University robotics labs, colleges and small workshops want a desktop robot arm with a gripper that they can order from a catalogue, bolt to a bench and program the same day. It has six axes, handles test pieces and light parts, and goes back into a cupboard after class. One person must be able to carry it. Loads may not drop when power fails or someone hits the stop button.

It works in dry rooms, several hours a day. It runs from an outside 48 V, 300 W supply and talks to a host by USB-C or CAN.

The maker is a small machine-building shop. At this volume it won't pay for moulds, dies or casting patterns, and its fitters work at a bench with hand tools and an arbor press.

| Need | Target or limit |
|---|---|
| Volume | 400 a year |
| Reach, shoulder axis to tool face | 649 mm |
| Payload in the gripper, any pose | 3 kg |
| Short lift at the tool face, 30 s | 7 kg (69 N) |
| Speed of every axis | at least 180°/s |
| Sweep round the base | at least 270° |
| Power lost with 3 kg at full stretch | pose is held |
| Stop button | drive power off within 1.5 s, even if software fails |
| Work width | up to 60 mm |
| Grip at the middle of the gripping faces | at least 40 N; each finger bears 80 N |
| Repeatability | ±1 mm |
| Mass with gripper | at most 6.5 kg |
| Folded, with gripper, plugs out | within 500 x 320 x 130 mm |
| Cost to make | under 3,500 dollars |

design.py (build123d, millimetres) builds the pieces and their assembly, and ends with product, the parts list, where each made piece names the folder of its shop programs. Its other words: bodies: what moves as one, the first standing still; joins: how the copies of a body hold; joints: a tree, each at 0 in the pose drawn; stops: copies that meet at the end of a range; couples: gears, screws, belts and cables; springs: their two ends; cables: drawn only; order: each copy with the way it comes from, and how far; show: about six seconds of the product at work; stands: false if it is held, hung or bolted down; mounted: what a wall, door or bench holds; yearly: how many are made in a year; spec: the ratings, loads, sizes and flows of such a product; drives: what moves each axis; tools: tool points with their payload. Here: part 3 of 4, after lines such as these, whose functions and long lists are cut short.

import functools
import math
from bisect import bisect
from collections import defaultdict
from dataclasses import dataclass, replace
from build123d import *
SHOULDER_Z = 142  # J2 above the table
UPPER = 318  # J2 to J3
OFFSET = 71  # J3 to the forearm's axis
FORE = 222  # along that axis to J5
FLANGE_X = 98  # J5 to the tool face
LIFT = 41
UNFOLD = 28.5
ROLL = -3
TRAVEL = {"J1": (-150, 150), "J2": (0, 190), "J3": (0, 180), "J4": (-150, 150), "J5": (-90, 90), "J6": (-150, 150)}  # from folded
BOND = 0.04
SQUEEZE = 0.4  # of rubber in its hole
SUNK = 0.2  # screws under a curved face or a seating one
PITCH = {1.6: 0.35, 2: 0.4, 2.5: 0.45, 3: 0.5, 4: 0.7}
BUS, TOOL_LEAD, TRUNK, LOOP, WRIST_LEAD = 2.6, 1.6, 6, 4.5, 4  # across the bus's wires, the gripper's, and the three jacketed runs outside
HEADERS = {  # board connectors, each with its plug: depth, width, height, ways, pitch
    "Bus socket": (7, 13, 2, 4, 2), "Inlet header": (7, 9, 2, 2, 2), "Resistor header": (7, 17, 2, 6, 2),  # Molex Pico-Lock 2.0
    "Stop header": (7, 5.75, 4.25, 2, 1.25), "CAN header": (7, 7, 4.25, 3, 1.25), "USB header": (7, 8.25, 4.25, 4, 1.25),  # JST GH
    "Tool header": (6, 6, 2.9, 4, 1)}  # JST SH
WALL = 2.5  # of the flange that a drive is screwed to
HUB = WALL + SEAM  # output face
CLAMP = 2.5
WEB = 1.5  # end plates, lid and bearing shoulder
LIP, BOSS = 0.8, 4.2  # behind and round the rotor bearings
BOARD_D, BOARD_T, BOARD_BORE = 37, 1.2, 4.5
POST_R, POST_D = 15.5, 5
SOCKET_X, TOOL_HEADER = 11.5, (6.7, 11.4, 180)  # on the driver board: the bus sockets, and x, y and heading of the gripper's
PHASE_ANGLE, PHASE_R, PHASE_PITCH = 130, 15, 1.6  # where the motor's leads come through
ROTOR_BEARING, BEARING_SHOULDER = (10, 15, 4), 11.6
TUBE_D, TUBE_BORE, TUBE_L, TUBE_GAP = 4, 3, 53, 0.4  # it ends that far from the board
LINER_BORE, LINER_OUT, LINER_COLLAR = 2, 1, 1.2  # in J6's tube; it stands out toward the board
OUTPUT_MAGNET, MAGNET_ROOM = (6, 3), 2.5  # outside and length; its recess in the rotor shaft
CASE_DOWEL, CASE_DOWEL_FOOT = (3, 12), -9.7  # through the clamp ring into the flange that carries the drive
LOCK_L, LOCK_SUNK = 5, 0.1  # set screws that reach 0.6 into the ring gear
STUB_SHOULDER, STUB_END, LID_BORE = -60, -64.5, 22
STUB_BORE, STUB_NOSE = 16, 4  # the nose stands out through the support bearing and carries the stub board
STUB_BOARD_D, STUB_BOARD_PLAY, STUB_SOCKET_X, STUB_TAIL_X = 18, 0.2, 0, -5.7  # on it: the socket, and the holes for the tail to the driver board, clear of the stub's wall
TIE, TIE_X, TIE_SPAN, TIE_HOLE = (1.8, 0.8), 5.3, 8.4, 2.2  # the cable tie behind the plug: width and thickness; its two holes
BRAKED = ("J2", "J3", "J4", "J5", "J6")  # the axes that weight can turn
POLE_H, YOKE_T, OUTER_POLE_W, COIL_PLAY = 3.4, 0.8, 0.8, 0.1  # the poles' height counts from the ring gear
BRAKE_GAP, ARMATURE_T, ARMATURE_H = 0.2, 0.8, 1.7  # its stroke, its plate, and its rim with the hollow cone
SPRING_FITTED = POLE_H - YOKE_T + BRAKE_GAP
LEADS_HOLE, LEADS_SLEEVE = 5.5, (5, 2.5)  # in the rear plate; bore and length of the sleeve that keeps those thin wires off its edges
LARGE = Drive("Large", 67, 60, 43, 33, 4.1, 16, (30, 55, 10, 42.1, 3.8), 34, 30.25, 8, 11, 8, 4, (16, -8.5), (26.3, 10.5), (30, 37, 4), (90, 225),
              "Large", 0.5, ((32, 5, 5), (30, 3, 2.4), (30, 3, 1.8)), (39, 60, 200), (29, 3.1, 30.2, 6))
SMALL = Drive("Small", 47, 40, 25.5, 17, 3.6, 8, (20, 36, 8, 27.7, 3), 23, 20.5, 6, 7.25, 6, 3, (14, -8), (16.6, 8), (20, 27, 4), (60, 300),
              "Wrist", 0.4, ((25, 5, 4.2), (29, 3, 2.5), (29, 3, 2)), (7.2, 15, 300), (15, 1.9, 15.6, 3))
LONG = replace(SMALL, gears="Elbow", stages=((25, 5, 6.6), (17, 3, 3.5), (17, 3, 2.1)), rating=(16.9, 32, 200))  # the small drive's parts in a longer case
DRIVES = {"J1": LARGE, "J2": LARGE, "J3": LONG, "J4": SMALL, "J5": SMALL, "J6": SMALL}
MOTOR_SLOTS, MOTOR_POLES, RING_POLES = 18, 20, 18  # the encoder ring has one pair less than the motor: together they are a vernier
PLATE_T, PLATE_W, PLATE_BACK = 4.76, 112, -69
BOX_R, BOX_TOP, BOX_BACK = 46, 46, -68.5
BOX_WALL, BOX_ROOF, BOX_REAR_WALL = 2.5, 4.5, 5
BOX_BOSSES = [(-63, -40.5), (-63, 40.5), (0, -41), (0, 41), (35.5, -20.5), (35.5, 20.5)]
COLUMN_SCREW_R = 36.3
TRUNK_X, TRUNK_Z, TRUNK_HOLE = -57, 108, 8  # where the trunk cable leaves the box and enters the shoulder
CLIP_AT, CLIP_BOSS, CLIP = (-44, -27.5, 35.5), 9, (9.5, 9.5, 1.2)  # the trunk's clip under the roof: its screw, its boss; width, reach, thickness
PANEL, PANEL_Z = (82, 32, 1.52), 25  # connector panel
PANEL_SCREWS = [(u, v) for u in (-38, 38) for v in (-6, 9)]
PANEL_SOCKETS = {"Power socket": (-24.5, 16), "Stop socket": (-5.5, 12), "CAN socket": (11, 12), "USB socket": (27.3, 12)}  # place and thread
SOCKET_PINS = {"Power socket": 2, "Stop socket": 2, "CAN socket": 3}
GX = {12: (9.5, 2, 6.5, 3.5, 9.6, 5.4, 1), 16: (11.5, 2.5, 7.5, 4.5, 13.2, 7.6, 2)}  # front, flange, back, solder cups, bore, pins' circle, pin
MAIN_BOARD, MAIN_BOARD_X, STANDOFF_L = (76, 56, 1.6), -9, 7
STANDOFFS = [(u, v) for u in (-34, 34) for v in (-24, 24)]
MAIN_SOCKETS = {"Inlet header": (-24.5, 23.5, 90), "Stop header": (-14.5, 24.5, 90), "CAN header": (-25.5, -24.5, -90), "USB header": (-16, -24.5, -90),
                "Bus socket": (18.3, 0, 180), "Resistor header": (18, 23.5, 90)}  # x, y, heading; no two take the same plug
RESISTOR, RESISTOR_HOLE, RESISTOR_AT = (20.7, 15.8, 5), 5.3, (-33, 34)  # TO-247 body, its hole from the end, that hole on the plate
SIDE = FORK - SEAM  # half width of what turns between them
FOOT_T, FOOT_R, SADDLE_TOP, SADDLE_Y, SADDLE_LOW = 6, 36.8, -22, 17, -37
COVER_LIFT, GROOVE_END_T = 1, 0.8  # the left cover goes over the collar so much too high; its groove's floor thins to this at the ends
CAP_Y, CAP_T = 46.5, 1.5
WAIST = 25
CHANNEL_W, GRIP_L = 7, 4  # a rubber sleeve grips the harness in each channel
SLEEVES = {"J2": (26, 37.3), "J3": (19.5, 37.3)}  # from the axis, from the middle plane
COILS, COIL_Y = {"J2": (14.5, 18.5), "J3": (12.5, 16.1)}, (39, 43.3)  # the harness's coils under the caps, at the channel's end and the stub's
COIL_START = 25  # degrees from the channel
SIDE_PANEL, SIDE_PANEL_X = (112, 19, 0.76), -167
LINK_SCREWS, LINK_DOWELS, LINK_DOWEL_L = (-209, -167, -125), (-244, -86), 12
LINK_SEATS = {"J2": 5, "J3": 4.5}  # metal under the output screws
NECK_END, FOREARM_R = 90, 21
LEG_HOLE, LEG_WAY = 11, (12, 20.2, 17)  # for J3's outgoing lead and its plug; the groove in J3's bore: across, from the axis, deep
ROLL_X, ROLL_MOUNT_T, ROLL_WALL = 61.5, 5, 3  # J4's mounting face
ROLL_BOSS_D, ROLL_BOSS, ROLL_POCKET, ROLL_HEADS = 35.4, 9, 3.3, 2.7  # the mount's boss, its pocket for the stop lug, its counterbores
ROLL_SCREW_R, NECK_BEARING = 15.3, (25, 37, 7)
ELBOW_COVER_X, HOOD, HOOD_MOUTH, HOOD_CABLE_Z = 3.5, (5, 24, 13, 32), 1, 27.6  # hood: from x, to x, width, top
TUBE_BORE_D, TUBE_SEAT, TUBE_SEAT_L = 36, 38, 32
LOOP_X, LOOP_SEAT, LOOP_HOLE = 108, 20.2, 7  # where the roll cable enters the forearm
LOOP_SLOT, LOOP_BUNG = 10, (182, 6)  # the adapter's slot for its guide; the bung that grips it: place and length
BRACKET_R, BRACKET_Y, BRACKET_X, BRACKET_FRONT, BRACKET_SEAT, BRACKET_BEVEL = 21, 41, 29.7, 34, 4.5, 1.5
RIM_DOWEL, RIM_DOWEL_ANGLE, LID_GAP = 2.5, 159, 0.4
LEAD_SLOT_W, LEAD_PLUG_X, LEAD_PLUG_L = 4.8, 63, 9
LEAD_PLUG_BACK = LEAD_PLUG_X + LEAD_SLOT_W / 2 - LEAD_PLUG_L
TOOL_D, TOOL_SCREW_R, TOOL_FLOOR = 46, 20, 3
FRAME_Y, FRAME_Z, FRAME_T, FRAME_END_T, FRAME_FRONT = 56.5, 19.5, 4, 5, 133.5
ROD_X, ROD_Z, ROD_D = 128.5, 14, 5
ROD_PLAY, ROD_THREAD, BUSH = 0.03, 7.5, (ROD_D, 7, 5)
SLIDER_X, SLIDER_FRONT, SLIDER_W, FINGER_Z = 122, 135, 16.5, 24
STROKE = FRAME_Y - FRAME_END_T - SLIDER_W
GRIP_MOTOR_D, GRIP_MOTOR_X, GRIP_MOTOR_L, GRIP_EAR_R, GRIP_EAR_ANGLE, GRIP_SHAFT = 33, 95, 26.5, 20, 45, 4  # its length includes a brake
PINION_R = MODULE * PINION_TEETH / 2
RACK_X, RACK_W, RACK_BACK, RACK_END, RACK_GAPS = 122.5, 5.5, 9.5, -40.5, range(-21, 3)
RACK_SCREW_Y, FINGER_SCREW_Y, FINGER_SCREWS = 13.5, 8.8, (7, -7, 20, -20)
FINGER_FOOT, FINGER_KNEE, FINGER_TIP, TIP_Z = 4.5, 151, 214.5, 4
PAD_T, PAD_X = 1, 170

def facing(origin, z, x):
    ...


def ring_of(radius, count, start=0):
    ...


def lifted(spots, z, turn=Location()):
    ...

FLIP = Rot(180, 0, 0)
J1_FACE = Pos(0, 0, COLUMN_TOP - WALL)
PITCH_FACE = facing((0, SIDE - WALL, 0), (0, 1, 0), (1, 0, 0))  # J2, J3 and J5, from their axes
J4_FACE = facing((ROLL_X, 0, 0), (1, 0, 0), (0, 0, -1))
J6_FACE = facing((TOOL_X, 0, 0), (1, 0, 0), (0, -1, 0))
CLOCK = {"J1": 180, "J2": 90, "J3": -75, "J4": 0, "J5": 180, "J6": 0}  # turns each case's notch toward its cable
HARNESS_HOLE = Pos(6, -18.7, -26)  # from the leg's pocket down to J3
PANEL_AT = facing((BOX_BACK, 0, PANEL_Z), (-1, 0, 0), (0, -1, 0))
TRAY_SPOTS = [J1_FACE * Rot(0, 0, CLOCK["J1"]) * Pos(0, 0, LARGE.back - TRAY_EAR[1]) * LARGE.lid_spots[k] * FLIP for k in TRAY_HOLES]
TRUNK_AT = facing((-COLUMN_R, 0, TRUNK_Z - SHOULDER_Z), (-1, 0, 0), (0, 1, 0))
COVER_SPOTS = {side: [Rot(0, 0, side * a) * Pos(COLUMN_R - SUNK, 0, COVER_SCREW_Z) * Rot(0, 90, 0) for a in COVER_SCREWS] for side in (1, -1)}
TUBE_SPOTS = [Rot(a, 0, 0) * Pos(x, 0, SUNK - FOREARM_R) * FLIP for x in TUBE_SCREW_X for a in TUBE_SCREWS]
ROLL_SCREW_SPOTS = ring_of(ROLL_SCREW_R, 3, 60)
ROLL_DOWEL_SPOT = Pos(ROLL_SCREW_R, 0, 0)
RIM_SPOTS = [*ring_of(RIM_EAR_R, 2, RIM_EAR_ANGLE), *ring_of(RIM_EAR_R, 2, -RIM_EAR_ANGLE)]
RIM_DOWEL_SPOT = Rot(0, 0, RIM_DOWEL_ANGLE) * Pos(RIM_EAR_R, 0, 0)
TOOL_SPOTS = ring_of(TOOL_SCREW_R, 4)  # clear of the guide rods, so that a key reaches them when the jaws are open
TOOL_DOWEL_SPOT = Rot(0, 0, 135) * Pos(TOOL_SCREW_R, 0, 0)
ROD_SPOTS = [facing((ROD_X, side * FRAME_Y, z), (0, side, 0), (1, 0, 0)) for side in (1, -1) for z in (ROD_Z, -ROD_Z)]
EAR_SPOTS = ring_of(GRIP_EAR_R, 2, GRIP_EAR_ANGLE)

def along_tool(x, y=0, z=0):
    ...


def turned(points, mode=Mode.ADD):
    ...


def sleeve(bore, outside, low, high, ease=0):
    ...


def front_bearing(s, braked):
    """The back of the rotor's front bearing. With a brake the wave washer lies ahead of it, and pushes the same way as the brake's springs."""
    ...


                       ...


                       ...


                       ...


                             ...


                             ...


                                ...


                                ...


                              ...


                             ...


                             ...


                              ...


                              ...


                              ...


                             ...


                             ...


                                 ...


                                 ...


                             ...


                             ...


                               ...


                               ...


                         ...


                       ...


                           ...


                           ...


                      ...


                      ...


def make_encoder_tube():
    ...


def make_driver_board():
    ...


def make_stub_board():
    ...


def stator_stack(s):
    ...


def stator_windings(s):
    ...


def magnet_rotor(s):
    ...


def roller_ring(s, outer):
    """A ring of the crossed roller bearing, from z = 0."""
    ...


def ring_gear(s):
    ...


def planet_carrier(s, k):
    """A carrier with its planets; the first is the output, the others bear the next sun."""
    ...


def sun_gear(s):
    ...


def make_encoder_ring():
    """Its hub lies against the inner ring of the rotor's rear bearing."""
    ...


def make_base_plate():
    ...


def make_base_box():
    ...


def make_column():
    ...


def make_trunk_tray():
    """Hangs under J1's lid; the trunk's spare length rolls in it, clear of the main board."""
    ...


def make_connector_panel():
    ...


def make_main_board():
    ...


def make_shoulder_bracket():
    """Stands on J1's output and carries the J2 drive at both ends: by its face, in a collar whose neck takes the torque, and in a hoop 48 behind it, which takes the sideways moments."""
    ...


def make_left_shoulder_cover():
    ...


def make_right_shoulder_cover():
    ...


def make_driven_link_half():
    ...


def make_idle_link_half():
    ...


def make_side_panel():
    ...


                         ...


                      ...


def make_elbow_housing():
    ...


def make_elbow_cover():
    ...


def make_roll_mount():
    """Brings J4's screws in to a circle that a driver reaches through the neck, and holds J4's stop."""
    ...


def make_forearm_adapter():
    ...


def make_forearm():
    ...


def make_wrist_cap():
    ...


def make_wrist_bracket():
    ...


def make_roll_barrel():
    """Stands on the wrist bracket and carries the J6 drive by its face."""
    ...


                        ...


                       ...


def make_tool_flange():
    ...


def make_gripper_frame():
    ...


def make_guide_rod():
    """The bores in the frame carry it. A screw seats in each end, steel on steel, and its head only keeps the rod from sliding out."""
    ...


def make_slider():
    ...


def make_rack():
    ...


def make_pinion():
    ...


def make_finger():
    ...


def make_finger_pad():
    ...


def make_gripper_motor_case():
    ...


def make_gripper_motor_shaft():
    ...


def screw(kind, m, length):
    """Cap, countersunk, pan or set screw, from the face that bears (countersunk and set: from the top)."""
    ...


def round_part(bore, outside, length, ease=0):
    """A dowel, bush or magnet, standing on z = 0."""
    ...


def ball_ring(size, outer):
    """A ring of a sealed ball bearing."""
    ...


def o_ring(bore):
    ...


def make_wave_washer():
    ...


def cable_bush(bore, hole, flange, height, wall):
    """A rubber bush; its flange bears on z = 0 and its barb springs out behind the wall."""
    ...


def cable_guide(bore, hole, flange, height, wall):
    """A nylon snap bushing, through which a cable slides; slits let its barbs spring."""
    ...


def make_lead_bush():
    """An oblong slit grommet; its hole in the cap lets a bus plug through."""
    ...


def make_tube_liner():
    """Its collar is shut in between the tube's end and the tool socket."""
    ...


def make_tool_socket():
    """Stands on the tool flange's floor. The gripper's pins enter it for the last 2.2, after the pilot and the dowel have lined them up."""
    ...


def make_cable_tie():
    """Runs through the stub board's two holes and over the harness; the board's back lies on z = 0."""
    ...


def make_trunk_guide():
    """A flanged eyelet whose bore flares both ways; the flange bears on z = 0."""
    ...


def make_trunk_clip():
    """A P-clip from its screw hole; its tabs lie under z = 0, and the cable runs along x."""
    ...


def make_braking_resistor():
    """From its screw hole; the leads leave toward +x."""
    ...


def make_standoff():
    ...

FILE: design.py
def panel_socket(name):
    """GX12 or GX16, with its insert and pins; the panel's back lies on z = 0."""
    thread, pins = PANEL_SOCKETS[name][1], SOCKET_PINS[name]
    front, flange, back, cup, inside, circle, pin = GX[thread]
    with BuildPart() as socket:
        turned([(0, 1), (inside / 2, 1), (inside / 2, front), (thread / 2, front, 0.4), (thread / 2, 0), (thread / 2 + 1.5, 0), (thread / 2 + 1.5, -flange), (thread / 2, -flange), (thread / 2, -back), (0, -back)])
        with Locations((0, inside / 2, 1)):
            Box(2.2, 1.2, front, align=(Align.CENTER, Align.CENTER, Align.MIN), mode=Mode.SUBTRACT)  # for the plug's key
        with Locations(ring_of(circle / 2, pins, 90 + 180 / pins)):
            sleeve(0, pin, -back - cup, front - 2, 0.2 * pin)
    return socket.part


def socket_nut(thread):
    with BuildPart() as nut:
        with BuildSketch(Plane.XY.offset(2)):
            RegularPolygon(thread / 2 + 1, 6, major_radius=False)
            Circle(thread / 2, mode=Mode.SUBTRACT)
        extrude(amount=2)
    return nut.part


def make_usb_socket():
    with BuildPart() as socket:
        turned([(0, 6), (6, 6, 0.4), (6, 0), (7.5, 0), (7.5, -2), (6, -2), (6, -6.5), (3, -6.5), (3, -10), (0, -10)])
        with BuildSketch(Plane.XY.offset(6)):
            SlotOverall(8.34, 2.56)  # USB Type-C receptacle
        extrude(amount=-6.2, mode=Mode.SUBTRACT)
    return socket.part


def header(name):
    """A board connector; the wires leave toward +x."""
    depth, width, height, ways, pitch = HEADERS[name]
    with BuildPart() as socket:
        Box(depth, width, height, align=(Align.CENTER, Align.CENTER, Align.MIN))
        with Locations((depth / 2, 0, height / 2)):
            with GridLocations(0, pitch, 1, ways):
                Box(1, 0.75 * pitch, 0.65 * pitch, mode=Mode.SUBTRACT)
    return socket.part


def make_lead_plug():
    """The moulded end of the wrist lead, which sits in the barrel's slot; z points out of the barrel."""
    with BuildPart() as plug:
        with BuildSketch():
            SlotOverall(LEAD_PLUG_L, LEAD_SLOT_W - BOND)
        extrude(amount=5.5)
        fillet(plug.edges().group_by(Axis.Z)[-1], 2)
    return plug.part


# ---- Where each copy sits, what moves as one, what is joined, and in which order it goes together
BASE = Location()
SHOULDER = Pos(0, 0, SHOULDER_Z)
LINK = SHOULDER * Rot(0, LIFT, 0)
ELBOW = LINK * Pos(-UPPER, 0, 0) * Rot(0, -UNFOLD, 0)
FOREARM = ELBOW * Pos(0, 0, OFFSET)
WRIST = FOREARM * Pos(FORE, 0, 0)
HAND = WRIST * Rot(ROLL, 0, 0)
FACES = {"J1": J1_FACE, "J2": SHOULDER * PITCH_FACE, "J3": ELBOW * PITCH_FACE, "J4": FOREARM * J4_FACE, "J5": WRIST * PITCH_FACE, "J6": WRIST * J6_FACE}
OUTPUTS = {**FACES, "J2": LINK * PITCH_FACE, "J3": LINK * Pos(-UPPER, 0, 0) * PITCH_FACE, "J6": HAND * J6_FACE}
CASES = {joint: face * Rot(0, 0, CLOCK[joint]) for joint, face in FACES.items()}
LINKS = ["base", "shoulder", "upper link", "elbow", "forearm", "wrist", "hand"]
SIDES = {**dict(zip(DRIVES, zip(LINKS, LINKS[1:]))), "J3": ("elbow", "upper link")}  # the links that carry each drive's case and its output
TOOL_HEADER_AT = CASES["J6"] * Pos(0, 0, SMALL.board_back) * FLIP * Pos(*TOOL_HEADER[:2]) * Rot(0, 0, TOOL_HEADER[2])
CHANNELS = {"J2": LINK * facing((0, 0, 0), (0, -1, 0), (-1, 0, 0)), "J3": LINK * facing((-UPPER, 0, 0), (0, -1, 0), (1, 0, 0))}  # x runs along each, z out to the cap
SLEEVE_SPOTS = {joint: CHANNELS[joint] * Pos(x, 0, z) * Rot(0, 106, 0) * Pos(0, 0, -GRIP_L / 2) for joint, (x, z) in SLEEVES.items()}
STUB_MOUTH, STUB_BOARD_Y = STUB_SOCKET_X + HEADERS["Bus socket"][0] / 2, WALL - SIDE - STUB_END + STUB_NOSE - BOARD_T
COIL_BENDS = {joint: (outer ** 2 - STUB_MOUTH ** 2) / (2 * outer) for joint, (_, outer) in COILS.items()}  # the arc from the plug out to the coil
STUB_BOARDS = {joint: CHANNELS[joint] * Pos(0, 0, STUB_BOARD_Y) * Rot(0, 0, COIL_START + math.degrees(math.atan2(bend, STUB_MOUTH))) for joint, bend in COIL_BENDS.items()}
X, Y, Z = Vector(1, 0, 0), Vector(0, 1, 0), Vector(0, 0, 1)
SCREW_NAMES = {"cap": ("Cap screw", "ISO4762"), "flat": ("Countersunk screw", "ISO10642"), "pan": ("Pan screw", "ISO7045"), "set": ("Set screw", "ISO4026")}

places, bodies, standard = defaultdict(list), defaultdict(list), {}
joins, joints, couples, drives, springs, stops = [], [], [], [], [], []


def point(frame, x=0, y=0, z=0):
    return [round(v, 4) for v in (frame * Pos(x, y, z)).position]


def way(frame, toward=Z):
    return [round(v, 6) for v in (frame * Pos(toward)).position - frame.position]


def put(name, body, *spots, **joined):
    """Places copies on a body and gives their names; press=, glue=, snap= or solder= names the copy that holds them."""
    copies = [f"{name}-{len(places[name]) + k + 1}" for k in range(len(spots))]
    places[name] += spots
    bodies[body] += copies
    joins.extend([copy, holders[0], kind] for kind, holders in joined.items() if holders for copy in copies)
    return copies


def come(copies, frame, toward=Z, travel=30):
    return {"put": copies, "from": way(frame, toward), "travel": travel}


def group(name, first, *steps):
    return {"group": name, "steps": [{"put": first}, *steps]}


def screwed(kind, m, length, body, spots):
    """Places screws, all set with medium threadlocker, and gives one step for each direction that they come from."""
    name = f"{SCREW_NAMES[kind][0]} M{m}x{length}"
    standard[name] = {"bought": f"{SCREW_NAMES[kind][1]} M{m}x{length}", "finish": "blackened steel"}
    if m == 1.6:
        standard[name].update(bought=f"DIN 965 countersunk screw M{m}x{length}", material="stainless steel", grams=0.1,
                              threads=[{"male": True, "d": m, "pitch": PITCH[m], "from": [0, 0, -0.7], "to": [0, 0, -length]}])
    steps = defaultdict(list)
    for copy, at in zip(put(name, body, *spots), spots):
        steps[tuple(way(at))].append(copy)
    return [{"put": copies, "from": list(toward), "travel": length + 2} for toward, copies in steps.items()]


def pinned(d, length, body, spots, holder):
    name = f"Dowel {d}x{length}"
    standard[name] = {"bought": f"hardened dowel pin {d} m6 x {length}, steel, ISO 8734", "material": "hardened steel, 60 HRC", "finish": "ground steel", "grams": round(0.0062 * d * d * length, 2)}
    return put(name, body, *spots, press=holder)


def ball_bearing(name, at, outer, inner, **joined):
    """Both rings, on their bodies; press= names the copy that holds the inner one, glue= that which holds the outer one."""
    return put(f"{name} outer ring", outer, at, glue=joined.get("glue")) + put(f"{name} inner ring", inner, at, press=joined.get("press"))


def hinge(name, on, moves, frame, toward=Z, **more):
    joints.append({"name": name, "type": "hinge", "on": on, "moves": moves, "at": point(frame), "axis": way(frame, toward), **more})


def brake_steps(joint, motor, case, lining):
    """The brake goes into the case from above, before the stator; its coil is then fed, and holds the armature down until the rotor is in."""
    s, fixed, at, name = DRIVES[joint], SIDES[joint][0], CASES[joint], f"{joint} brake"
    floor, *seats = (at * spot for spot in lifted([Location(), *s.spring_spots], s.gear_back - YOKE_T, FLIP))
    body = put(f"{s.name} brake body", fixed, motor, press=case)
    armature, loaded = put(f"{s.name} brake armature", name, motor), put("Brake spring", fixed, *seats)
    joints.append({"name": name, "type": "slide", "on": fixed, "moves": name, "at": point(at, z=s.armature_back), "axis": way(at), "range": [0, BRAKE_GAP]})
    stops.extend({"joint": name, "at": end, "between": armature + other} for end, other in ((0, lining), (BRAKE_GAP, body)))
    springs.extend({"copy": copy, "from": [fixed, point(seat)], "to": [name, point(seat, z=SPRING_FITTED)]} for copy, seat in zip(loaded, seats))
    return [group(name, body, come(put(f"{s.name} brake coil", fixed, floor, glue=body), at, -Z)),  # taped in its bore, and bonded on the pocket's floor
            come([f"@{name}"], at, -Z, 45), come(loaded + put("Wave washer", fixed, at * Pos(0, 0, s.gear_back - LIP) * FLIP), at, -Z, 45), come(armature, at, -Z, 45)]


def joint_drive(joint):
    """One drive as a group, still without its lid."""
    s, (fixed, moving), at, out, rotor = DRIVES[joint], SIDES[joint], CASES[joint], OUTPUTS[joint], f"{joint} rotor"
    up = lambda z: at * Pos(0, 0, z)
    level = lambda spots, z, turn=Location(): [at * spot for spot in lifted(spots, z, turn)]
    gears, motor = s.gears, up(LONG.gear_back - SMALL.gear_back) if s is LONG else at
    stages = [moving, *(f"{joint} carrier {k + 1}" for k in range(1, len(s.stages))), rotor]
    case = put("Elbow case" if s is LONG else f"{s.name} case", fixed, at)
    braked = joint in BRAKED
    shaft = put(f"{s.name} {'brake' if braked else 'rotor'} shaft", rotor, motor)
    train = [put(f"{gears} carrier {k + 1}", body, out) for k, body in enumerate(stages[:-1])] + [put(f"{gears} sun gear", rotor, at, glue=shaft)]
    ring = put(f"{gears} ring gear", fixed, at, glue=case)
    rollers = put(f"{s.name} roller bearing outer ring", fixed, up(s.bearing_back), press=case) + put(f"{s.name} roller bearing inner ring", moving, up(s.bearing_back), press=train[0])
    flange = put(f"{s.name} output flange", moving, out)
    tube_end = out * Pos(0, 0, s.board_front + TUBE_GAP)
    tube = put("Encoder tube", moving, tube_end, press=flange)
    lining = put(f"{s.name} brake lining", rotor, motor, glue=shaft) if braked else []  # on heat-cured epoxy
    front = brake_steps(joint, motor, case, lining) if braked else [come(put(f"{s.name} front plate", fixed, motor, press=case), at, -Z, 45)]
    rear = put(f"{s.name} rear plate", fixed, motor, press=case)
    guard = put("Brake lead sleeve", fixed, at * Rot(0, 0, PHASE_ANGLE) * Pos(PHASE_R, 0, s.plate_back + WEB) * FLIP, glue=rear) if braked else []
    stator, magnets = put(f"{s.name} stator", fixed, motor, glue=case), put(f"{s.name} rotor", rotor, motor, glue=shaft)
    board = put("Driver board", fixed, up(s.board_front) * FLIP)
    inner = Pos(-SOCKET_X, 0, 0) * Rot(0, 0, 180 * (joint == "J4"))  # it faces the hollow axis, or at J4 the hood
    sockets = put("Bus socket", fixed, *(up(s.board_back) * FLIP * spot for spot in (inner, Pos(SOCKET_X, 0, 0))), solder=board)
    if joint == "J6":
        sockets += put("Tool header", fixed, TOOL_HEADER_AT, solder=board)
    names = [f"{joint} {stage}" for stage in ("flange", "shaft", "rear plate", "board", "output carrier")]
    drive_names = [joint, *stages[1:]]
    for k, ratio in enumerate(s.ratios):
        hinge(stages[k + 1], fixed, stages[k + 1], at)
        couples.append({"follows": drive_names[k + 1], "drive": drive_names[k], "ratio": ratio, "between": train[k + 1] + train[k], "unit": True})
    drives.append({"joint": joint, "by": stator + magnets, **dict(zip(("rated", "peak", "speed"), s.rating)), "brake": braked})
    return group(
        joint, case,
        come(pinned(*CASE_DOWEL, fixed, level(s.key_spots, CASE_DOWEL_FOOT), case), at),
        # The output carrier gets its dowels alone, on an anvil; another backs it through the empty case while a flat ram presses both rings of its bearing
        group(names[4], train[0], come(pinned(s.output_m, s.dowel[0], moving, [out * spot for spot in lifted(s.dowel_spots, s.dowel[1])], train[0]), at)),
        come([f"@{names[4]}"], at, -Z, 70),
        come(rollers, at),
        come(put(f"{s.name} clamp ring", fixed, at), at),
        *screwed("flat", 2, 8, fixed, level(s.clamp_spots, -SUNK)),
        come(ring + sum(train[1:], []), at, -Z, 60),
        *screwed("set", 3, LOCK_L, fixed, [at * spot * Pos(0, 0, -LOCK_SUNK) for spot in s.lock_spots]),
        group(names[0], flange, come(tube, at, -Z), come(put(f"{s.name} O-ring", moving, out * Pos(0, 0, -1.05)), at)),
        come([f"@{names[0]}"], at, Z, 65),
        *front,
        come(stator + put(f"{s.name} windings", fixed, motor), at, -Z, 45),
        group(names[1], shaft, come(magnets, at, -Z), *[come(lining, at)] * braked,  # both bearings are pressed on by their inner rings, and slide into the plates
              *(come(ball_bearing("Rotor bearing", up(z), fixed, rotor, press=shaft), at, toward) for z, toward in ((front_bearing(s, braked), Z), (s.rear_bearing, -Z)))),
        come([f"@{names[1]}"], at, -Z, 45),
        group(names[2], rear, come(put("Brake shim" if braked else "Wave washer", fixed, up(s.plate_back + LIP)), at), *[come(guard, at, -Z)] * braked),
        come([f"@{names[2]}"], at, -Z),
        come(put("Encoder ring", rotor, up(s.shaft_end), glue=shaft) + put("Output encoder magnet", moving, tube_end, glue=tube), at, -Z),
        group(names[3], board, come(sockets, at, -Z)),
        come([f"@{names[3]}"], at, -Z),
        *screwed("pan", 2, 5, fixed, level(ring_of(POST_R, 2, 90), s.board_back, FLIP)))


def lid_steps(joint, name, holes=(0, 2, 4, 6)):
    """A drive is mounted with its back open; its leads are laid in and plugged, and only then does the lid go on. A stub lid brings its board, whose tail is such a lead."""
    s, at, body = DRIVES[joint], CASES[joint], SIDES[joint][0]
    cover, aside = put(name, body, at), []
    if joint in STUB_BOARDS:
        seat = STUB_BOARDS[joint]
        board = put("Stub board", body, seat, glue=cover)
        socket = put("Bus socket", body, seat * Pos(STUB_SOCKET_X, 0, BOARD_T), solder=board)
        aside = [group(f"{joint} lid", cover, group(f"{joint} stub board", board, come(socket, seat)), come([f"@{joint} stub board"], seat))]
        cover = [f"@{joint} lid"]
    return [*aside, come(cover, at, -Z), *screwed("flat", 1.6, 6, body, [at * spot for spot in lifted([s.lid_spots[k] for k in holes], s.back, FLIP)])]


def mount_screws(joint):
    return screwed("flat", 2.5, 12, SIDES[joint][0], [CASES[joint] * at for at in lifted(DRIVES[joint].mount_spots, WALL)])


def output_screws(joint, seat, kind="cap"):
    s = DRIVES[joint]
    return screwed(kind, s.output_m, {4: 20, 3: 16}[s.output_m], SIDES[joint][1], [OUTPUTS[joint] * at for at in lifted(s.screw_spots, HUB + seat)])


def base_steps():
    box, column = put("Base box", "base", BASE), put("Column", "base", BASE)
    panel_at, board_z = PANEL_AT * Pos(0, 0, -PANEL[2]), PLATE_T + STANDOFF_L
    posts = [Pos(MAIN_BOARD_X + x, y) for x, y in STANDOFFS]
    board = put("Main board", "base", Pos(MAIN_BOARD_X, 0, board_z))
    sockets, resistor_at = [], Pos(*RESISTOR_AT, PLATE_T)
    for name, (x, _) in PANEL_SOCKETS.items():
        sockets += [come(put(name, "base", panel_at * Pos(x, 0, 0)), panel_at, -Z), come(put(f"{name} nut", "base", panel_at * Pos(x, 0, PANEL[2] - 2) * Rot(0, 0, 30)), panel_at)]
    return [
        group("base", column, joint_drive("J1"), come(["@J1"], BASE, -Z, 60), *mount_screws("J1"),
              come(box, BASE, -Z, 45), *screwed("cap", 3, 10, "base", lifted(ring_of(COLUMN_SCREW_R, 6), BOX_TOP - BOX_ROOF, FLIP)),
              come(put("Trunk guide", "base", Pos(TRUNK_X, 0, BOX_TOP), glue=box), BASE),
              come(put("Trunk clip", "base", Pos(*CLIP_AT)), BASE, -Z, 40), *screwed("pan", 3, 8, "base", [Pos(*CLIP_AT) * Pos(0, 0, -2 * CLIP[2]) * FLIP]),
              *lid_steps("J1", "Large lid", (1, 3, 5)), come(put("Trunk tray", "base", BASE), BASE, -Z, 40), *screwed("flat", 1.6, 8, "base", TRAY_SPOTS),
              group("panel", put("Connector panel", "base", panel_at), *sockets), come(["@panel"], panel_at),
              *screwed("pan", 2.5, 6, "base", [PANEL_AT * Pos(*p) for p in PANEL_SCREWS])),
        {"put": put("Base plate", "base", BASE)},
        come(put("Braking resistor", "base", resistor_at), BASE), *screwed("pan", 3, 8, "base", [resistor_at * Pos(0, 0, RESISTOR[2])]),
        come(put("Standoff", "base", *lifted(posts, PLATE_T)), BASE), *screwed("flat", 3, 8, "base", lifted(posts, 0, FLIP)),
        group("main board", board, come([put(name, "base", main_socket(name), solder=board)[0] for name in MAIN_SOCKETS], BASE)), come(["@main board"], BASE),
        *screwed("pan", 3, 5, "base", lifted(posts, board_z + MAIN_BOARD[2])),
        come(["@base"], BASE), *screwed("flat", 4, 12, "base", [Pos(*p) * FLIP for p in BOX_BOSSES])]


def main_socket(name):
    x, y, heading = MAIN_SOCKETS[name]
    return Pos(MAIN_BOARD_X + x, y, PLATE_T + STANDOFF_L + MAIN_BOARD[2]) * Rot(0, 0, heading)


def shoulder_steps():
    bracket = put("Shoulder bracket", "shoulder", SHOULDER)
    covers = {1: put("Left shoulder cover", "shoulder", SHOULDER), -1: put("Right shoulder cover", "shoulder", SHOULDER)}
    ways = {1: {"put": covers[1], "path": [[0, 10, 0], [0, 0, COVER_LIFT], [0, 35, 0]]}, -1: come(covers[-1], BASE, -Y, 45)}  # the groove's floor is lifted over the collar
    return [
        come(bracket, BASE), *output_screws("J1", FOOT_T),
        joint_drive("J2"), come(["@J2"], BASE, -Y, 80), *mount_screws("J2"), *lid_steps("J2", "Large stub lid"),
        *(step for side in covers for step in (ways[side], *screwed("flat", 2, 6, "shoulder", [SHOULDER * at for at in COVER_SPOTS[side]]))),
        come(put("Trunk bush", "shoulder", SHOULDER * TRUNK_AT, snap=bracket), TRUNK_AT)]

def elbow_group():
    face = FACES["J4"]
    housing, mount = put("Elbow housing", "elbow", FOREARM), put("Roll mount", "elbow", face)
    cover, adapter = put("Elbow cover", "elbow", FOREARM), put("Forearm adapter", "forearm", face)
    return group(
        "elbow", housing, come(put("Leg grommet", "elbow", FOREARM * HARNESS_HOLE * Pos(0, 0, -20.5), press=housing), FOREARM, -Z, 15),
        joint_drive("J3"), come(["@J3"], BASE, -Y, 75), *mount_screws("J3"), *lid_steps("J3", "Small stub lid"),
        joint_drive("J4"),
        group("roll drive", ["@J4"], come(mount, face), *screwed("cap", 2.5, 10, "elbow", [face * at for at in lifted(SMALL.mount_spots, ROLL_MOUNT_T - ROLL_HEADS)]),
              come(pinned(3, 8, "elbow", [face * Pos(0, 0, ROLL_BOSS + ROLL_WALL - 8) * ROLL_DOWEL_SPOT], mount), face)),
        come(["@roll drive"], face, -Z, 100),
        *screwed("cap", 2.5, 8, "elbow", [face * at for at in lifted(ROLL_SCREW_SPOTS, ROLL_BOSS + ROLL_WALL)]), *lid_steps("J4", "Small lid"),
        group("cover", cover, come(put("Hood grommet", "elbow", FOREARM * along_tool(HOOD[1] - HOOD_MOUTH - 5, 0, HOOD_CABLE_Z), press=cover), face, -Z, 5.5)),
        come(["@cover"], face, -Z, 70),
        *screwed("flat", 1.6, 8, "elbow", [face * at for at in lifted(SMALL.lid_spots[1::2], ELBOW_COVER_X - ROLL_X, FLIP)]),
        group("adapter", adapter, come(ball_bearing("Neck bearing", face * Pos(0, 0, NECK_END - ROLL_X - NECK_BEARING[2]), "elbow", "forearm", press=adapter), face, -Z)),
        come(["@adapter"], face), *output_screws("J4", 4))


def link_steps():
    driven, idle = put("Driven link half", "upper link", LINK), put("Idle link half", "upper link", LINK)
    across = lambda x, y, side: LINK * facing((x, y, 0), (0, side, 0), (1, 0, 0))
    supports = [ball_bearing(name, FACES[joint] * Pos(0, 0, STUB_END), "upper link", SIDES[joint][0], glue=idle)
                for name, joint in (("Shoulder bearing", "J2"), ("Elbow bearing", "J3"))]
    return [
        group("driven half", driven, come(pinned(4, LINK_DOWEL_L, "upper link", [across(x, -LINK_DOWEL_L / 2, 1) for x in LINK_DOWELS], driven), BASE, -Y)),
        come(["@driven half"], BASE, Y), *output_screws("J2", LINK_SEATS["J2"]),
        elbow_group(), come(["@elbow"], BASE, -Y, 80), *output_screws("J3", LINK_SEATS["J3"]),
        # The link's harness is threaded through the idle half on the bench, and gets its two plugs there
        # The support bearings find their place on the stubs; their retaining compound sets after the half is screwed down
        group("idle half", idle, come(put("Harness sleeve", "upper link", *SLEEVE_SPOTS.values(), press=idle), BASE, Y, 50), *(come(rings, BASE, Y) for rings in supports)),
        come(["@idle half"], BASE, -Y, 50), *screwed("cap", 4, 16, "upper link", [across(x, -8, -1) for x in LINK_SCREWS]),
        # Each end is coiled in its open cap recess, plugged into the stub board and tied down
        *({"put": put("Cable tie", SIDES[joint][0], seat * Pos(TIE_X, 0, 0), tie=[f"Stub board-{k}"]), "in_place": "tied"} for k, (joint, seat) in enumerate(STUB_BOARDS.items(), 1)),
        *(come(put("Shoulder cap", "upper link", across(0, side * CAP_Y, side), glue=half) + put("Elbow cap", "upper link", across(-UPPER, side * CAP_Y, side), glue=half)
               + put("Side panel", "upper link", across(SIDE_PANEL_X, side * (WAIST - SIDE_PANEL[2]), side), glue=half), BASE, Y * side) for side, half in ((1, driven), (-1, idle)))]


def wrist_steps():
    forearm, cap_at = put("Forearm", "forearm", WRIST, glue=["Forearm adapter-1"]), WRIST * facing((0, 0, 0), (0, -1, 0), (1, 0, 0))  # on medium retaining compound
    pitch, seat = joint_drive("J5"), WRIST * along_tool(BRACKET_FRONT)
    cap, bracket, barrel = put("Wrist cap", "forearm", cap_at, snap=pitch["steps"][0]["put"]), put("Wrist bracket", "wrist", WRIST), put("Roll barrel", "wrist", FACES["J6"])
    flange = put("Tool flange", "hand", OUTPUTS["J6"])
    return [
        group("tube", forearm, come(put("Loop bung", "forearm", FOREARM * along_tool(LOOP_BUNG[0]), press=forearm), FOREARM, -X, 105),
              come(put("Loop guide", "forearm", FOREARM * Pos(LOOP_X, 0, LOOP_SEAT), snap=forearm), FOREARM)),
        come(["@tube"], WRIST, X, 40), *screwed("flat", 2.5, 6, "forearm", [FOREARM * at for at in TUBE_SPOTS]),
        pitch, come(["@J5"], BASE, -Y, 70), *mount_screws("J5"), *lid_steps("J5", "Small lid"),
        come(cap, cap_at), come(put("Lead bush", "forearm", cap_at * Pos(0, 0, SIDE), snap=cap), cap_at),
        joint_drive("J6"),
        group("barrel", barrel, come(["@J6"], WRIST, -X, 70), *mount_screws("J6"),
              come(put("Lead plug", "wrist", WRIST * facing((LEAD_PLUG_BACK + LEAD_PLUG_L / 2, -SMALL.od / 2 - 0.05, 0), (0, -1, 0), (1, 0, 0)), glue=barrel), BASE, -Y),
              come(put("Tube liner", "hand", OUTPUTS["J6"] * Pos(0, 0, SMALL.board_front + TUBE_GAP - LINER_OUT), press=[f"Encoder tube-{len(DRIVES)}"]), WRIST, X, 65),
              group("tool flange", flange, come(pinned(3, 8, "hand", [HAND * along_tool(FLANGE_X + FRAME_T - 8.5) * TOOL_DOWEL_SPOT], flange), HAND, X)),
              come(["@tool flange"], HAND, X), *output_screws("J6", TOOL_FLOOR, "flat"),
              # The tool socket's wires go back through the liner, get their plug there, and are plugged in while J6 is still open
              come(put("Tool socket", "hand", OUTPUTS["J6"] * Pos(0, 0, HUB + TOOL_FLOOR), glue=flange), HAND, X),
              come(put("Lead cover", "wrist", FACES["J6"], glue=barrel) + put("Notch cover", "wrist", FACES["J6"] * Rot(0, 0, 180), glue=barrel), WRIST, -X),
              *lid_steps("J6", "Small lid")),
        group("wrist", bracket, come(pinned(RIM_DOWEL, 8, "wrist", [seat * Pos(0, 0, BRACKET_X - BRACKET_FRONT) * RIM_DOWEL_SPOT], bracket), WRIST, X), come(["@barrel"], WRIST, X),
              *screwed("cap", 2.5, 10, "wrist", [seat * at for at in lifted(RIM_SPOTS, BRACKET_X - BRACKET_FRONT, FLIP)])),
        come(["@wrist"], BASE, Y), *output_screws("J5", BRACKET_SEAT),
        come(put("Bracket cap", "wrist", WRIST * facing((0, BRACKET_Y, 0), (0, 1, 0), (1, 0, 0)), glue=bracket), BASE, Y)]


def gripper_steps():
    frame = put("Gripper frame", "hand", HAND)
    motor_at, back = HAND * along_tool(GRIP_MOTOR_X), HAND * along_tool(FLANGE_X + FRAME_T)
    motor, shaft = put("Gripper motor", "hand", motor_at), put("Gripper motor shaft", "pinion", motor_at * Rot(0, 0, 90))
    pinion = put("Pinion", "pinion", HAND * along_tool(RACK_X + 0.25) * Rot(0, 0, 90), glue=shaft)
    rods = put("Guide rod", "hand", *(HAND * facing((ROD_X, 0, z), (0, 1, 0), (1, 0, 0)) for z in (ROD_Z, -ROD_Z)))
    hinge("gripper", "hand", "pinion", motor_at, -Z, range=[0, round(math.degrees(STROKE / PINION_R), 2)])
    drives.append({"joint": "gripper", "by": motor + shaft, "rated": 1.6, "peak": 1.6, "speed": 300, "brake": True})  # more could overload a finger
    jaws, fingers = [], []
    for body, at in (("left jaw", HAND), ("right jaw", HAND * FLIP)):
        slider, rack, finger = put("Slider", body, at), put("Rack", body, at), put("Finger", body, at)
        bushes = {y: put("Bush", body, *(at * facing((ROD_X, y, z), (0, 1, 0), (1, 0, 0)) for z in (ROD_Z, -ROD_Z)), press=slider) for y in (0.3, SLIDER_W - BUSH[2])}
        heads = [at * along_tool(SLIDER_FRONT + FINGER_FOOT - 2, FINGER_SCREW_Y, z) for z in FINGER_SCREWS]
        joints.append({"name": body, "type": "slide", "on": "hand", "moves": body, "at": point(at, ROD_X), "axis": way(at, Y), "range": [0, STROKE]})
        couples.append({"follows": body, "drive": "gripper", "ratio": round(math.radians(PINION_R), 6), "between": rack + pinion})
        jaws.append(group(body, slider, *(come(pair, at, toward) for pair, toward in zip(bushes.values(), (-Y, Y))), come(rack, at, -X),
                          *screwed("cap", 2, 8, body, [at * along_tool(SLIDER_FRONT - 3, RACK_SCREW_Y, FINGER_SCREWS[0])])))
        fingers += [group(f"{body} finger", finger, come(put("Finger pad", body, at * facing((PAD_X, 0, 0), (0, 1, 0), (1, 0, 0)), glue=finger), at, -Y)),
                    come([f"@{body} finger"], at, X, 90), *screwed("cap", 2.5, 14, body, heads[:1]), *screwed("cap", 2.5, 8, body, heads[1:])]
    return [
        group("gripper", frame, come(motor + shaft, HAND, X), *screwed("cap", 3, 5, "hand", [back * at for at in lifted(EAR_SPOTS, 2)]), come(pinion, HAND, X)),
        come(["@gripper"], HAND, X), *screwed("cap", 3, 10, "hand", [back * at for at in TOOL_SPOTS]),  # the motor is its pilot, and plugs itself in
        *jaws, group("jaws", ["@left jaw"], come(["@right jaw"], HAND, -Y, 60)), come(["@jaws"], HAND, X),
        come(rods, HAND, Y, 2 * FRAME_Y),  # the rods go through one wall and both sliders into the other wall
        *screwed("flat", 3, 8, "hand", [HAND * at for at in ROD_SPOTS]), *fingers]


# Rated torque is the motor's by the ratio, less 5% a stage; the drivers limit the peak to what the gears bear.
for number, (joint, drawn) in enumerate({"J1": 0, "J2": LIFT, "J3": UNFOLD, "J4": 0, "J5": 0, "J6": ROLL}.items()):
    hinge(joint, *LINKS[number:number + 2], FACES[joint], -Z if joint == "J3" else Z, range=[end - drawn for end in TRAVEL[joint]])
order = base_steps() + shoulder_steps() + link_steps() + wrist_steps() + gripper_steps()


def copies(name, piece):
    return [at * piece for at in places[name]]


if __name__ == "__main__":
    assembly = Compound(children=[
        *copies("Base plate", make_base_plate()),  # Base plate
        *copies("Base box", make_base_box()),  # Base box
        *copies("Column", make_column()),  # Column
        *copies("Trunk tray", make_trunk_tray()),  # Trunk tray
        *copies("Connector panel", make_connector_panel()),  # Connector panel
        *copies("Main board", make_main_board()),  # Main board
        *copies("Shoulder bracket", make_shoulder_bracket()),  # Shoulder bracket
        *copies("Left shoulder cover", make_left_shoulder_cover()),  # Left shoulder cover
        *copies("Right shoulder cover", make_right_shoulder_cover()),  # Right shoulder cover
        *copies("Driven link half", make_driven_link_half()),  # Driven link half
        *copies("Idle link half", make_idle_link_half()),  # Idle link half
        *copies("Side panel", make_side_panel()),  # Side panel
        *copies("Shoulder cap", make_shoulder_cap()),  # Shoulder cap
        *copies("Elbow cap", make_elbow_cap()),  # Elbow cap
        *copies("Elbow housing", make_elbow_housing()),  # Elbow housing
        *copies("Elbow cover", make_elbow_cover()),  # Elbow cover
        *copies("Roll mount", make_roll_mount()),  # Roll mount
        *copies("Forearm adapter", make_forearm_adapter()),  # Forearm adapter
        *copies("Forearm", make_forearm()),  # Forearm
        *copies("Wrist cap", make_wrist_cap()),  # Wrist cap
        *copies("Wrist bracket", make_wrist_bracket()),  # Wrist bracket
        *copies("Bracket cap", make_elbow_cap()),  # Bracket cap
        *copies("Roll barrel", make_roll_barrel()),  # Roll barrel
        *copies("Notch cover", make_notch_cover()),  # Notch cover
        *copies("Lead cover", make_lead_cover()),  # Lead cover
        *copies("Tool flange", make_tool_flange()),  # Tool flange
        *copies("Gripper frame", make_gripper_frame()),  # Gripper frame
        *copies("Guide rod", make_guide_rod()),  # Guide rod
        *copies("Slider", make_slider()),  # Slider
        *copies("Rack", make_rack()),  # Rack
        *copies("Pinion", make_pinion()),  # Pinion
        *copies("Finger", make_finger()),  # Finger
        *copies("Finger pad", make_finger_pad()),  # Finger pad
        *copies("Large case", make_large_case()),  # Large case
        *copies("Small case", make_small_case()),  # Small case
        *copies("Elbow case", make_elbow_case()),  # Elbow case
        *copies("Large clamp ring", make_large_clamp_ring()),  # Large clamp ring
        *copies("Small clamp ring", make_small_clamp_ring()),  # Small clamp ring
        *copies("Large output flange", make_large_output_flange()),  # Large output flange
        *copies("Small output flange", make_small_output_flange()),  # Small output flange
        *copies("Large front plate", make_large_front_plate()),  # Large front plate
        *copies("Large rear plate", make_large_rear_plate()),  # Large rear plate
        *copies("Small rear plate", make_small_rear_plate()),  # Small rear plate
        *copies("Large rotor shaft", make_large_rotor_shaft()),  # Large rotor shaft
        *copies("Large brake shaft", make_large_brake_shaft()),  # Large brake shaft
        *copies("Small brake shaft", make_small_brake_shaft()),  # Small brake shaft
        *copies("Large brake body", make_large_brake_body()),  # Large brake body
        *copies("Small brake body", make_small_brake_body()),  # Small brake body
        *copies("Large brake armature", make_large_brake_armature()),  # Large brake armature
        *copies("Small brake armature", make_small_brake_armature()),  # Small brake armature
        *copies("Large brake coil", make_large_brake_coil()),  # Large brake coil
        *copies("Small brake coil", make_small_brake_coil()),  # Small brake coil
        *copies("Large brake lining", make_large_brake_lining()),  # Large brake lining
        *copies("Small brake lining", make_small_brake_lining()),  # Small brake lining
        *copies("Brake spring", make_brake_spring()),  # Brake spring
        *copies("Brake shim", make_brake_shim()),  # Brake shim
        *copies("Large stub lid", make_large_stub_lid()),  # Large stub lid
        *copies("Small stub lid", make_small_stub_lid()),  # Small stub lid
        *copies("Large lid", make_large_lid()),  # Large lid
        *copies("Small lid", make_small_lid()),  # Small lid
        *copies("Encoder tube", make_encoder_tube()),  # Encoder tube
        *copies("Driver board", make_driver_board()),  # Driver board
        *copies("Stub board", make_stub_board()),  # Stub board
        *copies("Large stator", stator_stack(LARGE)),  # Large stator
        *copies("Large windings", stator_windings(LARGE)),  # Large windings
        *copies("Large rotor", magnet_rotor(LARGE)),  # Large rotor
        *copies("Large roller bearing outer ring", roller_ring(LARGE, True)),  # Large roller bearing outer ring
        *copies("Large roller bearing inner ring", roller_ring(LARGE, False)),  # Large roller bearing inner ring
        *copies("Large O-ring", o_ring(LARGE.seal)),  # Large O-ring
        *copies("Small stator", stator_stack(SMALL)),  # Small stator
        *copies("Small windings", stator_windings(SMALL)),  # Small windings
        *copies("Small rotor", magnet_rotor(SMALL)),  # Small rotor
        *copies("Small roller bearing outer ring", roller_ring(SMALL, True)),  # Small roller bearing outer ring
        *copies("Small roller bearing inner ring", roller_ring(SMALL, False)),  # Small roller bearing inner ring
        *copies("Small O-ring", o_ring(SMALL.seal)),  # Small O-ring
        *copies("Large ring gear", ring_gear(LARGE)),  # Large ring gear
        *copies("Large carrier 1", planet_carrier(LARGE, 0)),  # Large carrier 1
        *copies("Large carrier 2", planet_carrier(LARGE, 1)),  # Large carrier 2
        *copies("Large carrier 3", planet_carrier(LARGE, 2)),  # Large carrier 3
        *copies("Large sun gear", sun_gear(LARGE)),  # Large sun gear
        *copies("Elbow ring gear", ring_gear(LONG)),  # Elbow ring gear
        *copies("Elbow carrier 1", planet_carrier(LONG, 0)),  # Elbow carrier 1
        *copies("Elbow carrier 2", planet_carrier(LONG, 1)),  # Elbow carrier 2
        *copies("Elbow carrier 3", planet_carrier(LONG, 2)),  # Elbow carrier 3
        *copies("Elbow sun gear", sun_gear(LONG)),  # Elbow sun gear
        *copies("Wrist ring gear", ring_gear(SMALL)),  # Wrist ring gear
        *copies("Wrist carrier 1", planet_carrier(SMALL, 0)),  # Wrist carrier 1
        *copies("Wrist carrier 2", planet_carrier(SMALL, 1)),  # Wrist carrier 2
        *copies("Wrist carrier 3", planet_carrier(SMALL, 2)),  # Wrist carrier 3
        *copies("Wrist sun gear", sun_gear(SMALL)),  # Wrist sun gear
        *copies("Rotor bearing outer ring", ball_ring(ROTOR_BEARING, True)),  # Rotor bearing outer ring
        *copies("Rotor bearing inner ring", ball_ring(ROTOR_BEARING, False)),  # Rotor bearing inner ring
        *copies("Shoulder bearing outer ring", ball_ring(LARGE.support, True)),  # Shoulder bearing outer ring
        *copies("Shoulder bearing inner ring", ball_ring(LARGE.support, False)),  # Shoulder bearing inner ring
        *copies("Elbow bearing outer ring", ball_ring(SMALL.support, True)),  # Elbow bearing outer ring
        *copies("Elbow bearing inner ring", ball_ring(SMALL.support, False)),  # Elbow bearing inner ring
        *copies("Neck bearing outer ring", ball_ring(NECK_BEARING, True)),  # Neck bearing outer ring
        *copies("Neck bearing inner ring", ball_ring(NECK_BEARING, False)),  # Neck bearing inner ring
        *copies("Wave washer", make_wave_washer()),  # Wave washer
        *copies("Encoder ring", make_encoder_ring()),  # Encoder ring
        *copies("Output encoder magnet", round_part(TUBE_D + BOND, *OUTPUT_MAGNET)),  # Output encoder magnet
        *copies("Bus socket", header("Bus socket")),  # Bus socket
        *copies("Inlet header", header("Inlet header")),  # Inlet header
        *copies("Resistor header", header("Resistor header")),  # Resistor header
        *copies("Stop header", header("Stop header")),  # Stop header
        *copies("CAN header", header("CAN header")),  # CAN header
        *copies("USB header", header("USB header")),  # USB header
        *copies("Tool header", header("Tool header")),  # Tool header
        *copies("Gripper motor", make_gripper_motor_case()),  # Gripper motor
        *copies("Gripper motor shaft", make_gripper_motor_shaft()),  # Gripper motor shaft
        *copies("Bush", round_part(*BUSH, 0.2)),  # Bush
        *copies("Standoff", make_standoff()),  # Standoff
        *copies("Power socket", panel_socket("Power socket")),  # Power socket
        *copies("Power socket nut", socket_nut(16)),  # Power socket nut
        *copies("Stop socket", panel_socket("Stop socket")),  # Stop socket
        *copies("Stop socket nut", socket_nut(12)),  # Stop socket nut
        *copies("CAN socket", panel_socket("CAN socket")),  # CAN socket
        *copies("CAN socket nut", socket_nut(12)),  # CAN socket nut
        *copies("USB socket", make_usb_socket()),  # USB socket
        *copies("USB socket nut", socket_nut(12)),  # USB socket nut
        *copies("Braking resistor", make_braking_resistor()),  # Braking resistor
        *copies("Trunk guide", make_trunk_guide()),  # Trunk guide
        *copies("Trunk clip", make_trunk_clip()),  # Trunk clip
        *copies("Trunk bush", cable_bush(TRUNK, TRUNK_HOLE, 10, 2.5, 5.5)),  # Trunk bush
        *copies("Harness sleeve", round_part(BUS, CHANNEL_W + SQUEEZE, GRIP_L, 0.5)),  # Harness sleeve
        *copies("Leg grommet", round_part(LEG_HOLE - 1.6, LEG_HOLE + SQUEEZE, GRIP_L, 0.3)),  # Leg grommet
        *copies("Cable tie", make_cable_tie()),  # Cable tie
        *copies("Tube liner", make_tube_liner()),  # Tube liner
        *copies("Brake lead sleeve", round_part(LEADS_SLEEVE[0], LEADS_HOLE - BOND, LEADS_SLEEVE[1])),  # Brake lead sleeve
        *copies("Tool socket", make_tool_socket()),  # Tool socket
        *copies("Hood grommet", round_part(LOOP, 6.5, 5)),  # Hood grommet
        *copies("Loop guide", cable_guide(LOOP + 0.5, LOOP_HOLE, 10.5, 4.5, 1.6)),  # Loop guide
        *copies("Loop bung", round_part(LOOP, TUBE_BORE_D + SQUEEZE, LOOP_BUNG[1], 1)),  # Loop bung
        *copies("Lead bush", make_lead_bush()),  # Lead bush
        *copies("Lead plug", make_lead_plug()),  # Lead plug
        *copies("Dowel 2.5x8", round_part(0, 2.5, 8, 0.25)),  # Dowel 2.5x8
        *copies("Dowel 3x8", round_part(0, 3, 8, 0.3)),  # Dowel 3x8
        *copies("Dowel 3x12", round_part(0, 3, 12, 0.3)),  # Dowel 3x12
        *copies("Dowel 3x14", round_part(0, 3, 14, 0.3)),  # Dowel 3x14
        *copies("Dowel 4x12", round_part(0, 4, 12, 0.4)),  # Dowel 4x12
        *copies("Dowel 4x16", round_part(0, 4, 16, 0.4)),  # Dowel 4x16
        *copies("Cap screw M2x8", screw("cap", 2, 8)),  # Cap screw M2x8
        *copies("Cap screw M2.5x8", screw("cap", 2.5, 8)),  # Cap screw M2.5x8
        *copies("Cap screw M2.5x10", screw("cap", 2.5, 10)),  # Cap screw M2.5x10
        *copies("Cap screw M2.5x14", screw("cap", 2.5, 14)),  # Cap screw M2.5x14
        *copies("Cap screw M3x5", screw("cap", 3, 5)),  # Cap screw M3x5
        *copies("Cap screw M3x10", screw("cap", 3, 10)),  # Cap screw M3x10
        *copies("Cap screw M3x16", screw("cap", 3, 16)),  # Cap screw M3x16
        *copies("Cap screw M4x16", screw("cap", 4, 16)),  # Cap screw M4x16
        *copies("Cap screw M4x20", screw("cap", 4, 20)),  # Cap screw M4x20
        *copies("Countersunk screw M1.6x6", screw("flat", 1.6, 6)),  # Countersunk screw M1.6x6
        *copies("Countersunk screw M1.6x8", screw("flat", 1.6, 8)),  # Countersunk screw M1.6x8
        *copies("Countersunk screw M2x6", screw("flat", 2, 6)),  # Countersunk screw M2x6
        *copies("Countersunk screw M2x8", screw("flat", 2, 8)),  # Countersunk screw M2x8
        *copies("Countersunk screw M2.5x6", screw("flat", 2.5, 6)),  # Countersunk screw M2.5x6
        *copies("Countersunk screw M2.5x12", screw("flat", 2.5, 12)),  # Countersunk screw M2.5x12
        *copies("Countersunk screw M3x8", screw("flat", 3, 8)),  # Countersunk screw M3x8
        *copies("Countersunk screw M3x16", screw("flat", 3, 16)),  # Countersunk screw M3x16
        *copies("Countersunk screw M4x12", screw("flat", 4, 12)),  # Countersunk screw M4x12
        *copies("Pan screw M2x5", screw("pan", 2, 5)),  # Pan screw M2x5
        *copies("Pan screw M2.5x6", screw("pan", 2.5, 6)),  # Pan screw M2.5x6
        *copies("Pan screw M3x5", screw("pan", 3, 5)),  # Pan screw M3x5
        *copies("Pan screw M3x8", screw("pan", 3, 8)),  # Pan screw M3x8
        *copies("Set screw M3x5", screw("set", 3, 5)),  # Set screw M3x5
    ])


# ---- Materials and bought parts
AL, HARD_AL, SHEET_AL = "aluminium 6061-T6", "aluminium 7075-T6", "aluminium 5052-H32"
BLACK, GREY, SILVER, NYLON = "#2e2e30 anodised", "#a4a5a9 anodised aluminium", "aluminium", "#2e2e30 plastic"


def made(material, finish, *names):
    return {name: {"folder": name.lower().replace(" ", "_"), "material": material, "finish": finish} for name in names}


def bought(words, material, finish, grams, **more):
    """One unit; grams gives each of its pieces by name."""
    return {name: {"bought": words, "material": material, "finish": finish, "grams": mass, **more} for name, mass in grams.items()}


def thread(male, d, pitch, at, start, end):
    return {"male": male, "d": d, "pitch": pitch, "from": point(at, z=start), "to": point(at, z=end)}


def reducer(s, ring_grams, carrier_grams, sun_grams, play):
    gears = s.gears
    unit = bought(f"planetary reducer kit {s.ring} x {s.gear_length:g}, module {s.module}, {len(s.stages)} stages, {math.prod(s.ratios):.1f}:1, output play {play} degrees at most", "case-hardened steel", "ground steel",
                  {f"{gears} ring gear": ring_grams, **{f"{gears} carrier {k + 1}": mass for k, mass in enumerate(carrier_grams)}, f"{gears} sun gear": sun_grams})
    unit[f"{gears} carrier 1"]["threads"] = [thread(False, s.output_m, PITCH[s.output_m], at, -CLAMP, s.bearing_back - 1) for at in s.screw_spots]
    return unit


def board_connectors(series, amps, *names):
    return {name: {"bought": f"{series} board connector with its plug, {HEADERS[name][3]} ways, {amps} A", "material": "LCP, copper alloy", "finish": "black plastic", "grams": HEADERS[name][3] / 10}
            for name in names}


def panel_connector(name, words, grams, length):
    size = PANEL_SOCKETS[name][1]
    return {**bought(words, "zinc alloy, nickel plated", "nickel", {name: grams}, threads=[thread(True, size, 1, BASE, 0, length)]),
            **bought(f"panel nut M{size}x1", "brass, nickel plated", "nickel", {f"{name} nut": 1.1}, threads=[thread(False, size, 1, BASE, 2, 4)])}


both = lambda *names: [f"{size} {name}" for name in names for size in ("Large", "Small")]
rings = lambda name, outer, inner: {f"{name} outer ring": outer, f"{name} inner ring": inner}
pieces = {
    **made(AL, BLACK, "Base plate", "Base box", "Elbow housing", "Forearm", "Wrist bracket", "Roll barrel", "Gripper frame", "Slider"),
    **made(AL, GREY, "Driven link half", "Idle link half", "Shoulder cap", "Elbow cap"),
    "Bracket cap": {"folder": "elbow_cap", "material": AL, "finish": BLACK},
    **made(AL, BLACK, *both("case", "clamp ring", "stub lid", "lid"), "Elbow case"),
    **made(AL, SILVER, "Large front plate", *both("rear plate")),
    **made(HARD_AL, BLACK, "Column", "Shoulder bracket", "Tool flange"),

    **made(HARD_AL, SILVER, "Roll mount", "Forearm adapter", "Large rotor shaft", *both("output flange")),
    **made(SHEET_AL, BLACK, "Connector panel"), **made(SHEET_AL, GREY, "Side panel"),
    **made("PA12", NYLON, "Left shoulder cover", "Right shoulder cover", "Elbow cover", "Wrist cap", "Finger", "Trunk tray", "Notch cover", "Lead cover"),
    **made("rubber NBR", "black rubber", "Finger pad"),
    **made("stainless steel 304", "stainless steel", "Encoder tube"),
    **made("hardened shaft steel", "ground steel", "Guide rod"),
    **made("steel C45", "blackened steel", "Pinion", "Rack"),
    **made("FR4", "green plastic", "Main board", "Driver board", "Stub board"),
    **made(HARD_AL, SILVER, *both("brake shaft")),
    **made("mild steel S235", "nickel", *both("brake body")),
    **made("steel DC01", "nickel", *both("brake armature")),
    **made("copper winding", "copper", *both("brake coil")),
    **made("phenolic laminate", "#4a3b2e plastic", *both("brake lining")),
    **made("spring steel", "bright steel", "Brake spring"),
    **made("stainless steel 430", "stainless steel", "Brake shim"),
    **bought("frameless torque motor 60 x 10, bore 33, 20 poles, 0.5 N m, wound for 48 V, 4.3 A and 3100 rpm, with thermistor and two linear Hall sensors", "silicon steel, copper, neodymium", "steel", {"Large stator": 67.9, "Large windings": 70, "Large rotor": 53.6}),
    **bought("frameless torque motor 40 x 10, bore 17, 20 poles, 0.125 N m, wound for 48 V, 1.8 A and 5300 rpm, with thermistor and two linear Hall sensors", "silicon steel, copper, neodymium", "steel", {"Small stator": 48, "Small windings": 22, "Small rotor": 18}),
    **reducer(LARGE, 38, (134, 36, 28), 3.3, 0.1), **reducer(LONG, 30, (56, 20, 13), 1.2, 0.25), **reducer(SMALL, 24, (46, 14, 12), 2.4, 0.25),
    **bought("crossed roller bearing 30 x 55 x 10, split outer ring, 8.36 kN", "bearing steel", "ground steel", rings("Large roller bearing", 70.7, 49.3)),
    **bought("crossed roller bearing 20 x 36 x 8, split outer ring, 3.1 kN", "bearing steel", "ground steel", rings("Small roller bearing", 23.6, 16.4)),
    **bought("ball bearing 6700-2RS, 10 x 15 x 4", "bearing steel", "ground steel", rings("Rotor bearing", 1.2, 0.7)),
    **bought("ball bearing 6706-2RS, 30 x 37 x 4", "bearing steel", "ground steel", rings("Shoulder bearing", 5.2, 3.1)),
    **bought("ball bearing 6704-2RS, 20 x 27 x 4", "bearing steel", "ground steel", rings("Elbow bearing", 3.7, 2.2)),
    **{name: {"bought": "BEARING 6805"} for name in rings("Neck bearing", 0, 0)},
    **{f"{s.name} O-ring": {"bought": f"ORING {s.seal}x1"} for s in (LARGE, SMALL)},
    **bought("wave spring washer for bearing 6700, 14.6 x 12.8 x 0.15, 12 N", "spring steel", "bright steel", {"Wave washer": 0.05}, flexible=True),
    **bought(f"encoder ring 21 x 10 x 1.5 with hub, {RING_POLES} poles on a track 2 wide at its rim", "bonded neodymium on aluminium", "black plastic", {"Encoder ring": 1.8}),
    **bought("thick-film braking resistor 10 ohm, 100 W, pulse-proof, TO-247, insulated back", "ceramic, epoxy", "black plastic", {"Braking resistor": 3.5}),
    **bought("ring magnet 6 x 4 x 3, magnetised across, neodymium N48", "neodymium", "nickel", {"Output encoder magnet": 0.35}),
    **board_connectors("Molex Pico-Lock 2.0", 6.5, "Bus socket", "Inlet header", "Resistor header"),
    **board_connectors("JST GH", 1, "Stop header", "CAN header", "USB header"), **board_connectors("JST SH", 1, "Tool header"),
    **bought("flat brushless gear motor 33 x 26.5 with spring-applied brake, driver, encoder, CAN and a 2 x 2 pin header, 48 V 10 W, 1.6 N m", "steel", "black paint", {"Gripper motor": 95, "Gripper motor shaft": 3}),
    **bought("wrapped composite bush 5 x 7 x 5", "steel, bronze, PTFE", "bronze", {"Bush": 0.71}),
    **bought(f"hexagon standoff M3 x {STANDOFF_L}, female-female, 5.5 across flats, brass", "brass", "brass", {"Standoff": 1.23},
             threads=[thread(False, 3, PITCH[3], BASE, end, STANDOFF_L / 2) for end in (0, STANDOFF_L)]),
    **panel_connector("Power socket", "GX16-2 panel socket, 125 V, 7 A", 11.7, GX[16][0]), **panel_connector("Stop socket", "GX12-2 panel socket, 125 V, 5 A", 6, GX[12][0]),
    **panel_connector("CAN socket", "GX12-3 panel socket, 125 V, 5 A", 6.1, GX[12][0]), **panel_connector("USB socket", "USB-C panel socket, round, M12", 6, 6),
    **bought("rubber strain relief for 6 mm cable, 8 mm hole", "rubber", "black rubber", {"Trunk bush": 0.3}),
    **bought("flanged cable guide eyelet, flared and polished bore 6.6, 10 mm hole", "ceramic", "black plastic", {"Trunk guide": 1.3}),
    **bought("nylon snap bushing, bore 5, 7 mm hole", "pa66", "black plastic", {"Loop guide": 0.3}),
    **bought("nylon P-clip, grips 6 mm cable, for M3", "pa66", "black plastic", {"Trunk clip": 0.6}),
    **bought("slit rubber bung 4.5 x 36.4 x 6, grips its cable", "rubber", "black rubber", {"Loop bung": 7}),
    **bought("nylon cable tie 1.8 x 71, cut off", "pa66", "black plastic", {"Cable tie": 0.06}),
    **bought("slit rubber sleeve 2.6 x 7.4 x 4, grips its cable", "rubber", "black rubber", {"Harness sleeve": 0.17}),
    **bought("slit rubber grommet 9.4 x 11.4 x 4", "rubber", "black rubber", {"Leg grommet": 0.15}),
    **bought("PTFE insulating sleeve 2 x 3 x 54, with collar", "PTFE", "white plastic", {"Tube liner": 0.5}),
    **bought("nylon insulating sleeve 5 x 5.5 x 2.5", "pa66", "white plastic", {"Brake lead sleeve": 0.01}),
    **bought("blind-mate socket connector, 2 x 2 ways, 2 mm pitch, 1 A, moulded on its lead", "LCP, copper alloy", "black plastic", {"Tool socket": 0.3}),
    **bought("rubber cable sleeve 4.5 x 6.5 x 5", "rubber", "black rubber", {"Hood grommet": 0.1}),
    **bought("slit rubber strain relief for 4 mm cable, 12 x 7 slot", "rubber", "black rubber", {"Lead bush": 0.3}),
    **bought("right-angle rubber strain relief for 4 mm cable", "rubber", "black rubber", {"Lead plug": 0.3}),
    **standard}


# ---- Cables
def on(body, frame, *stations):
    """Points of a cable on one body; a station is x, y, z and, where it matters, the cable's heading."""
    return [[body, point(frame, *p[:3]), *(way(frame, Vector(toward).normalized()) for toward in p[3:])] for p in stations]


def cable(d, *stretches, finish="black rubber"):
    return {"d": d, "finish": finish, "through": [p for stretch in stretches for p in stretch]}
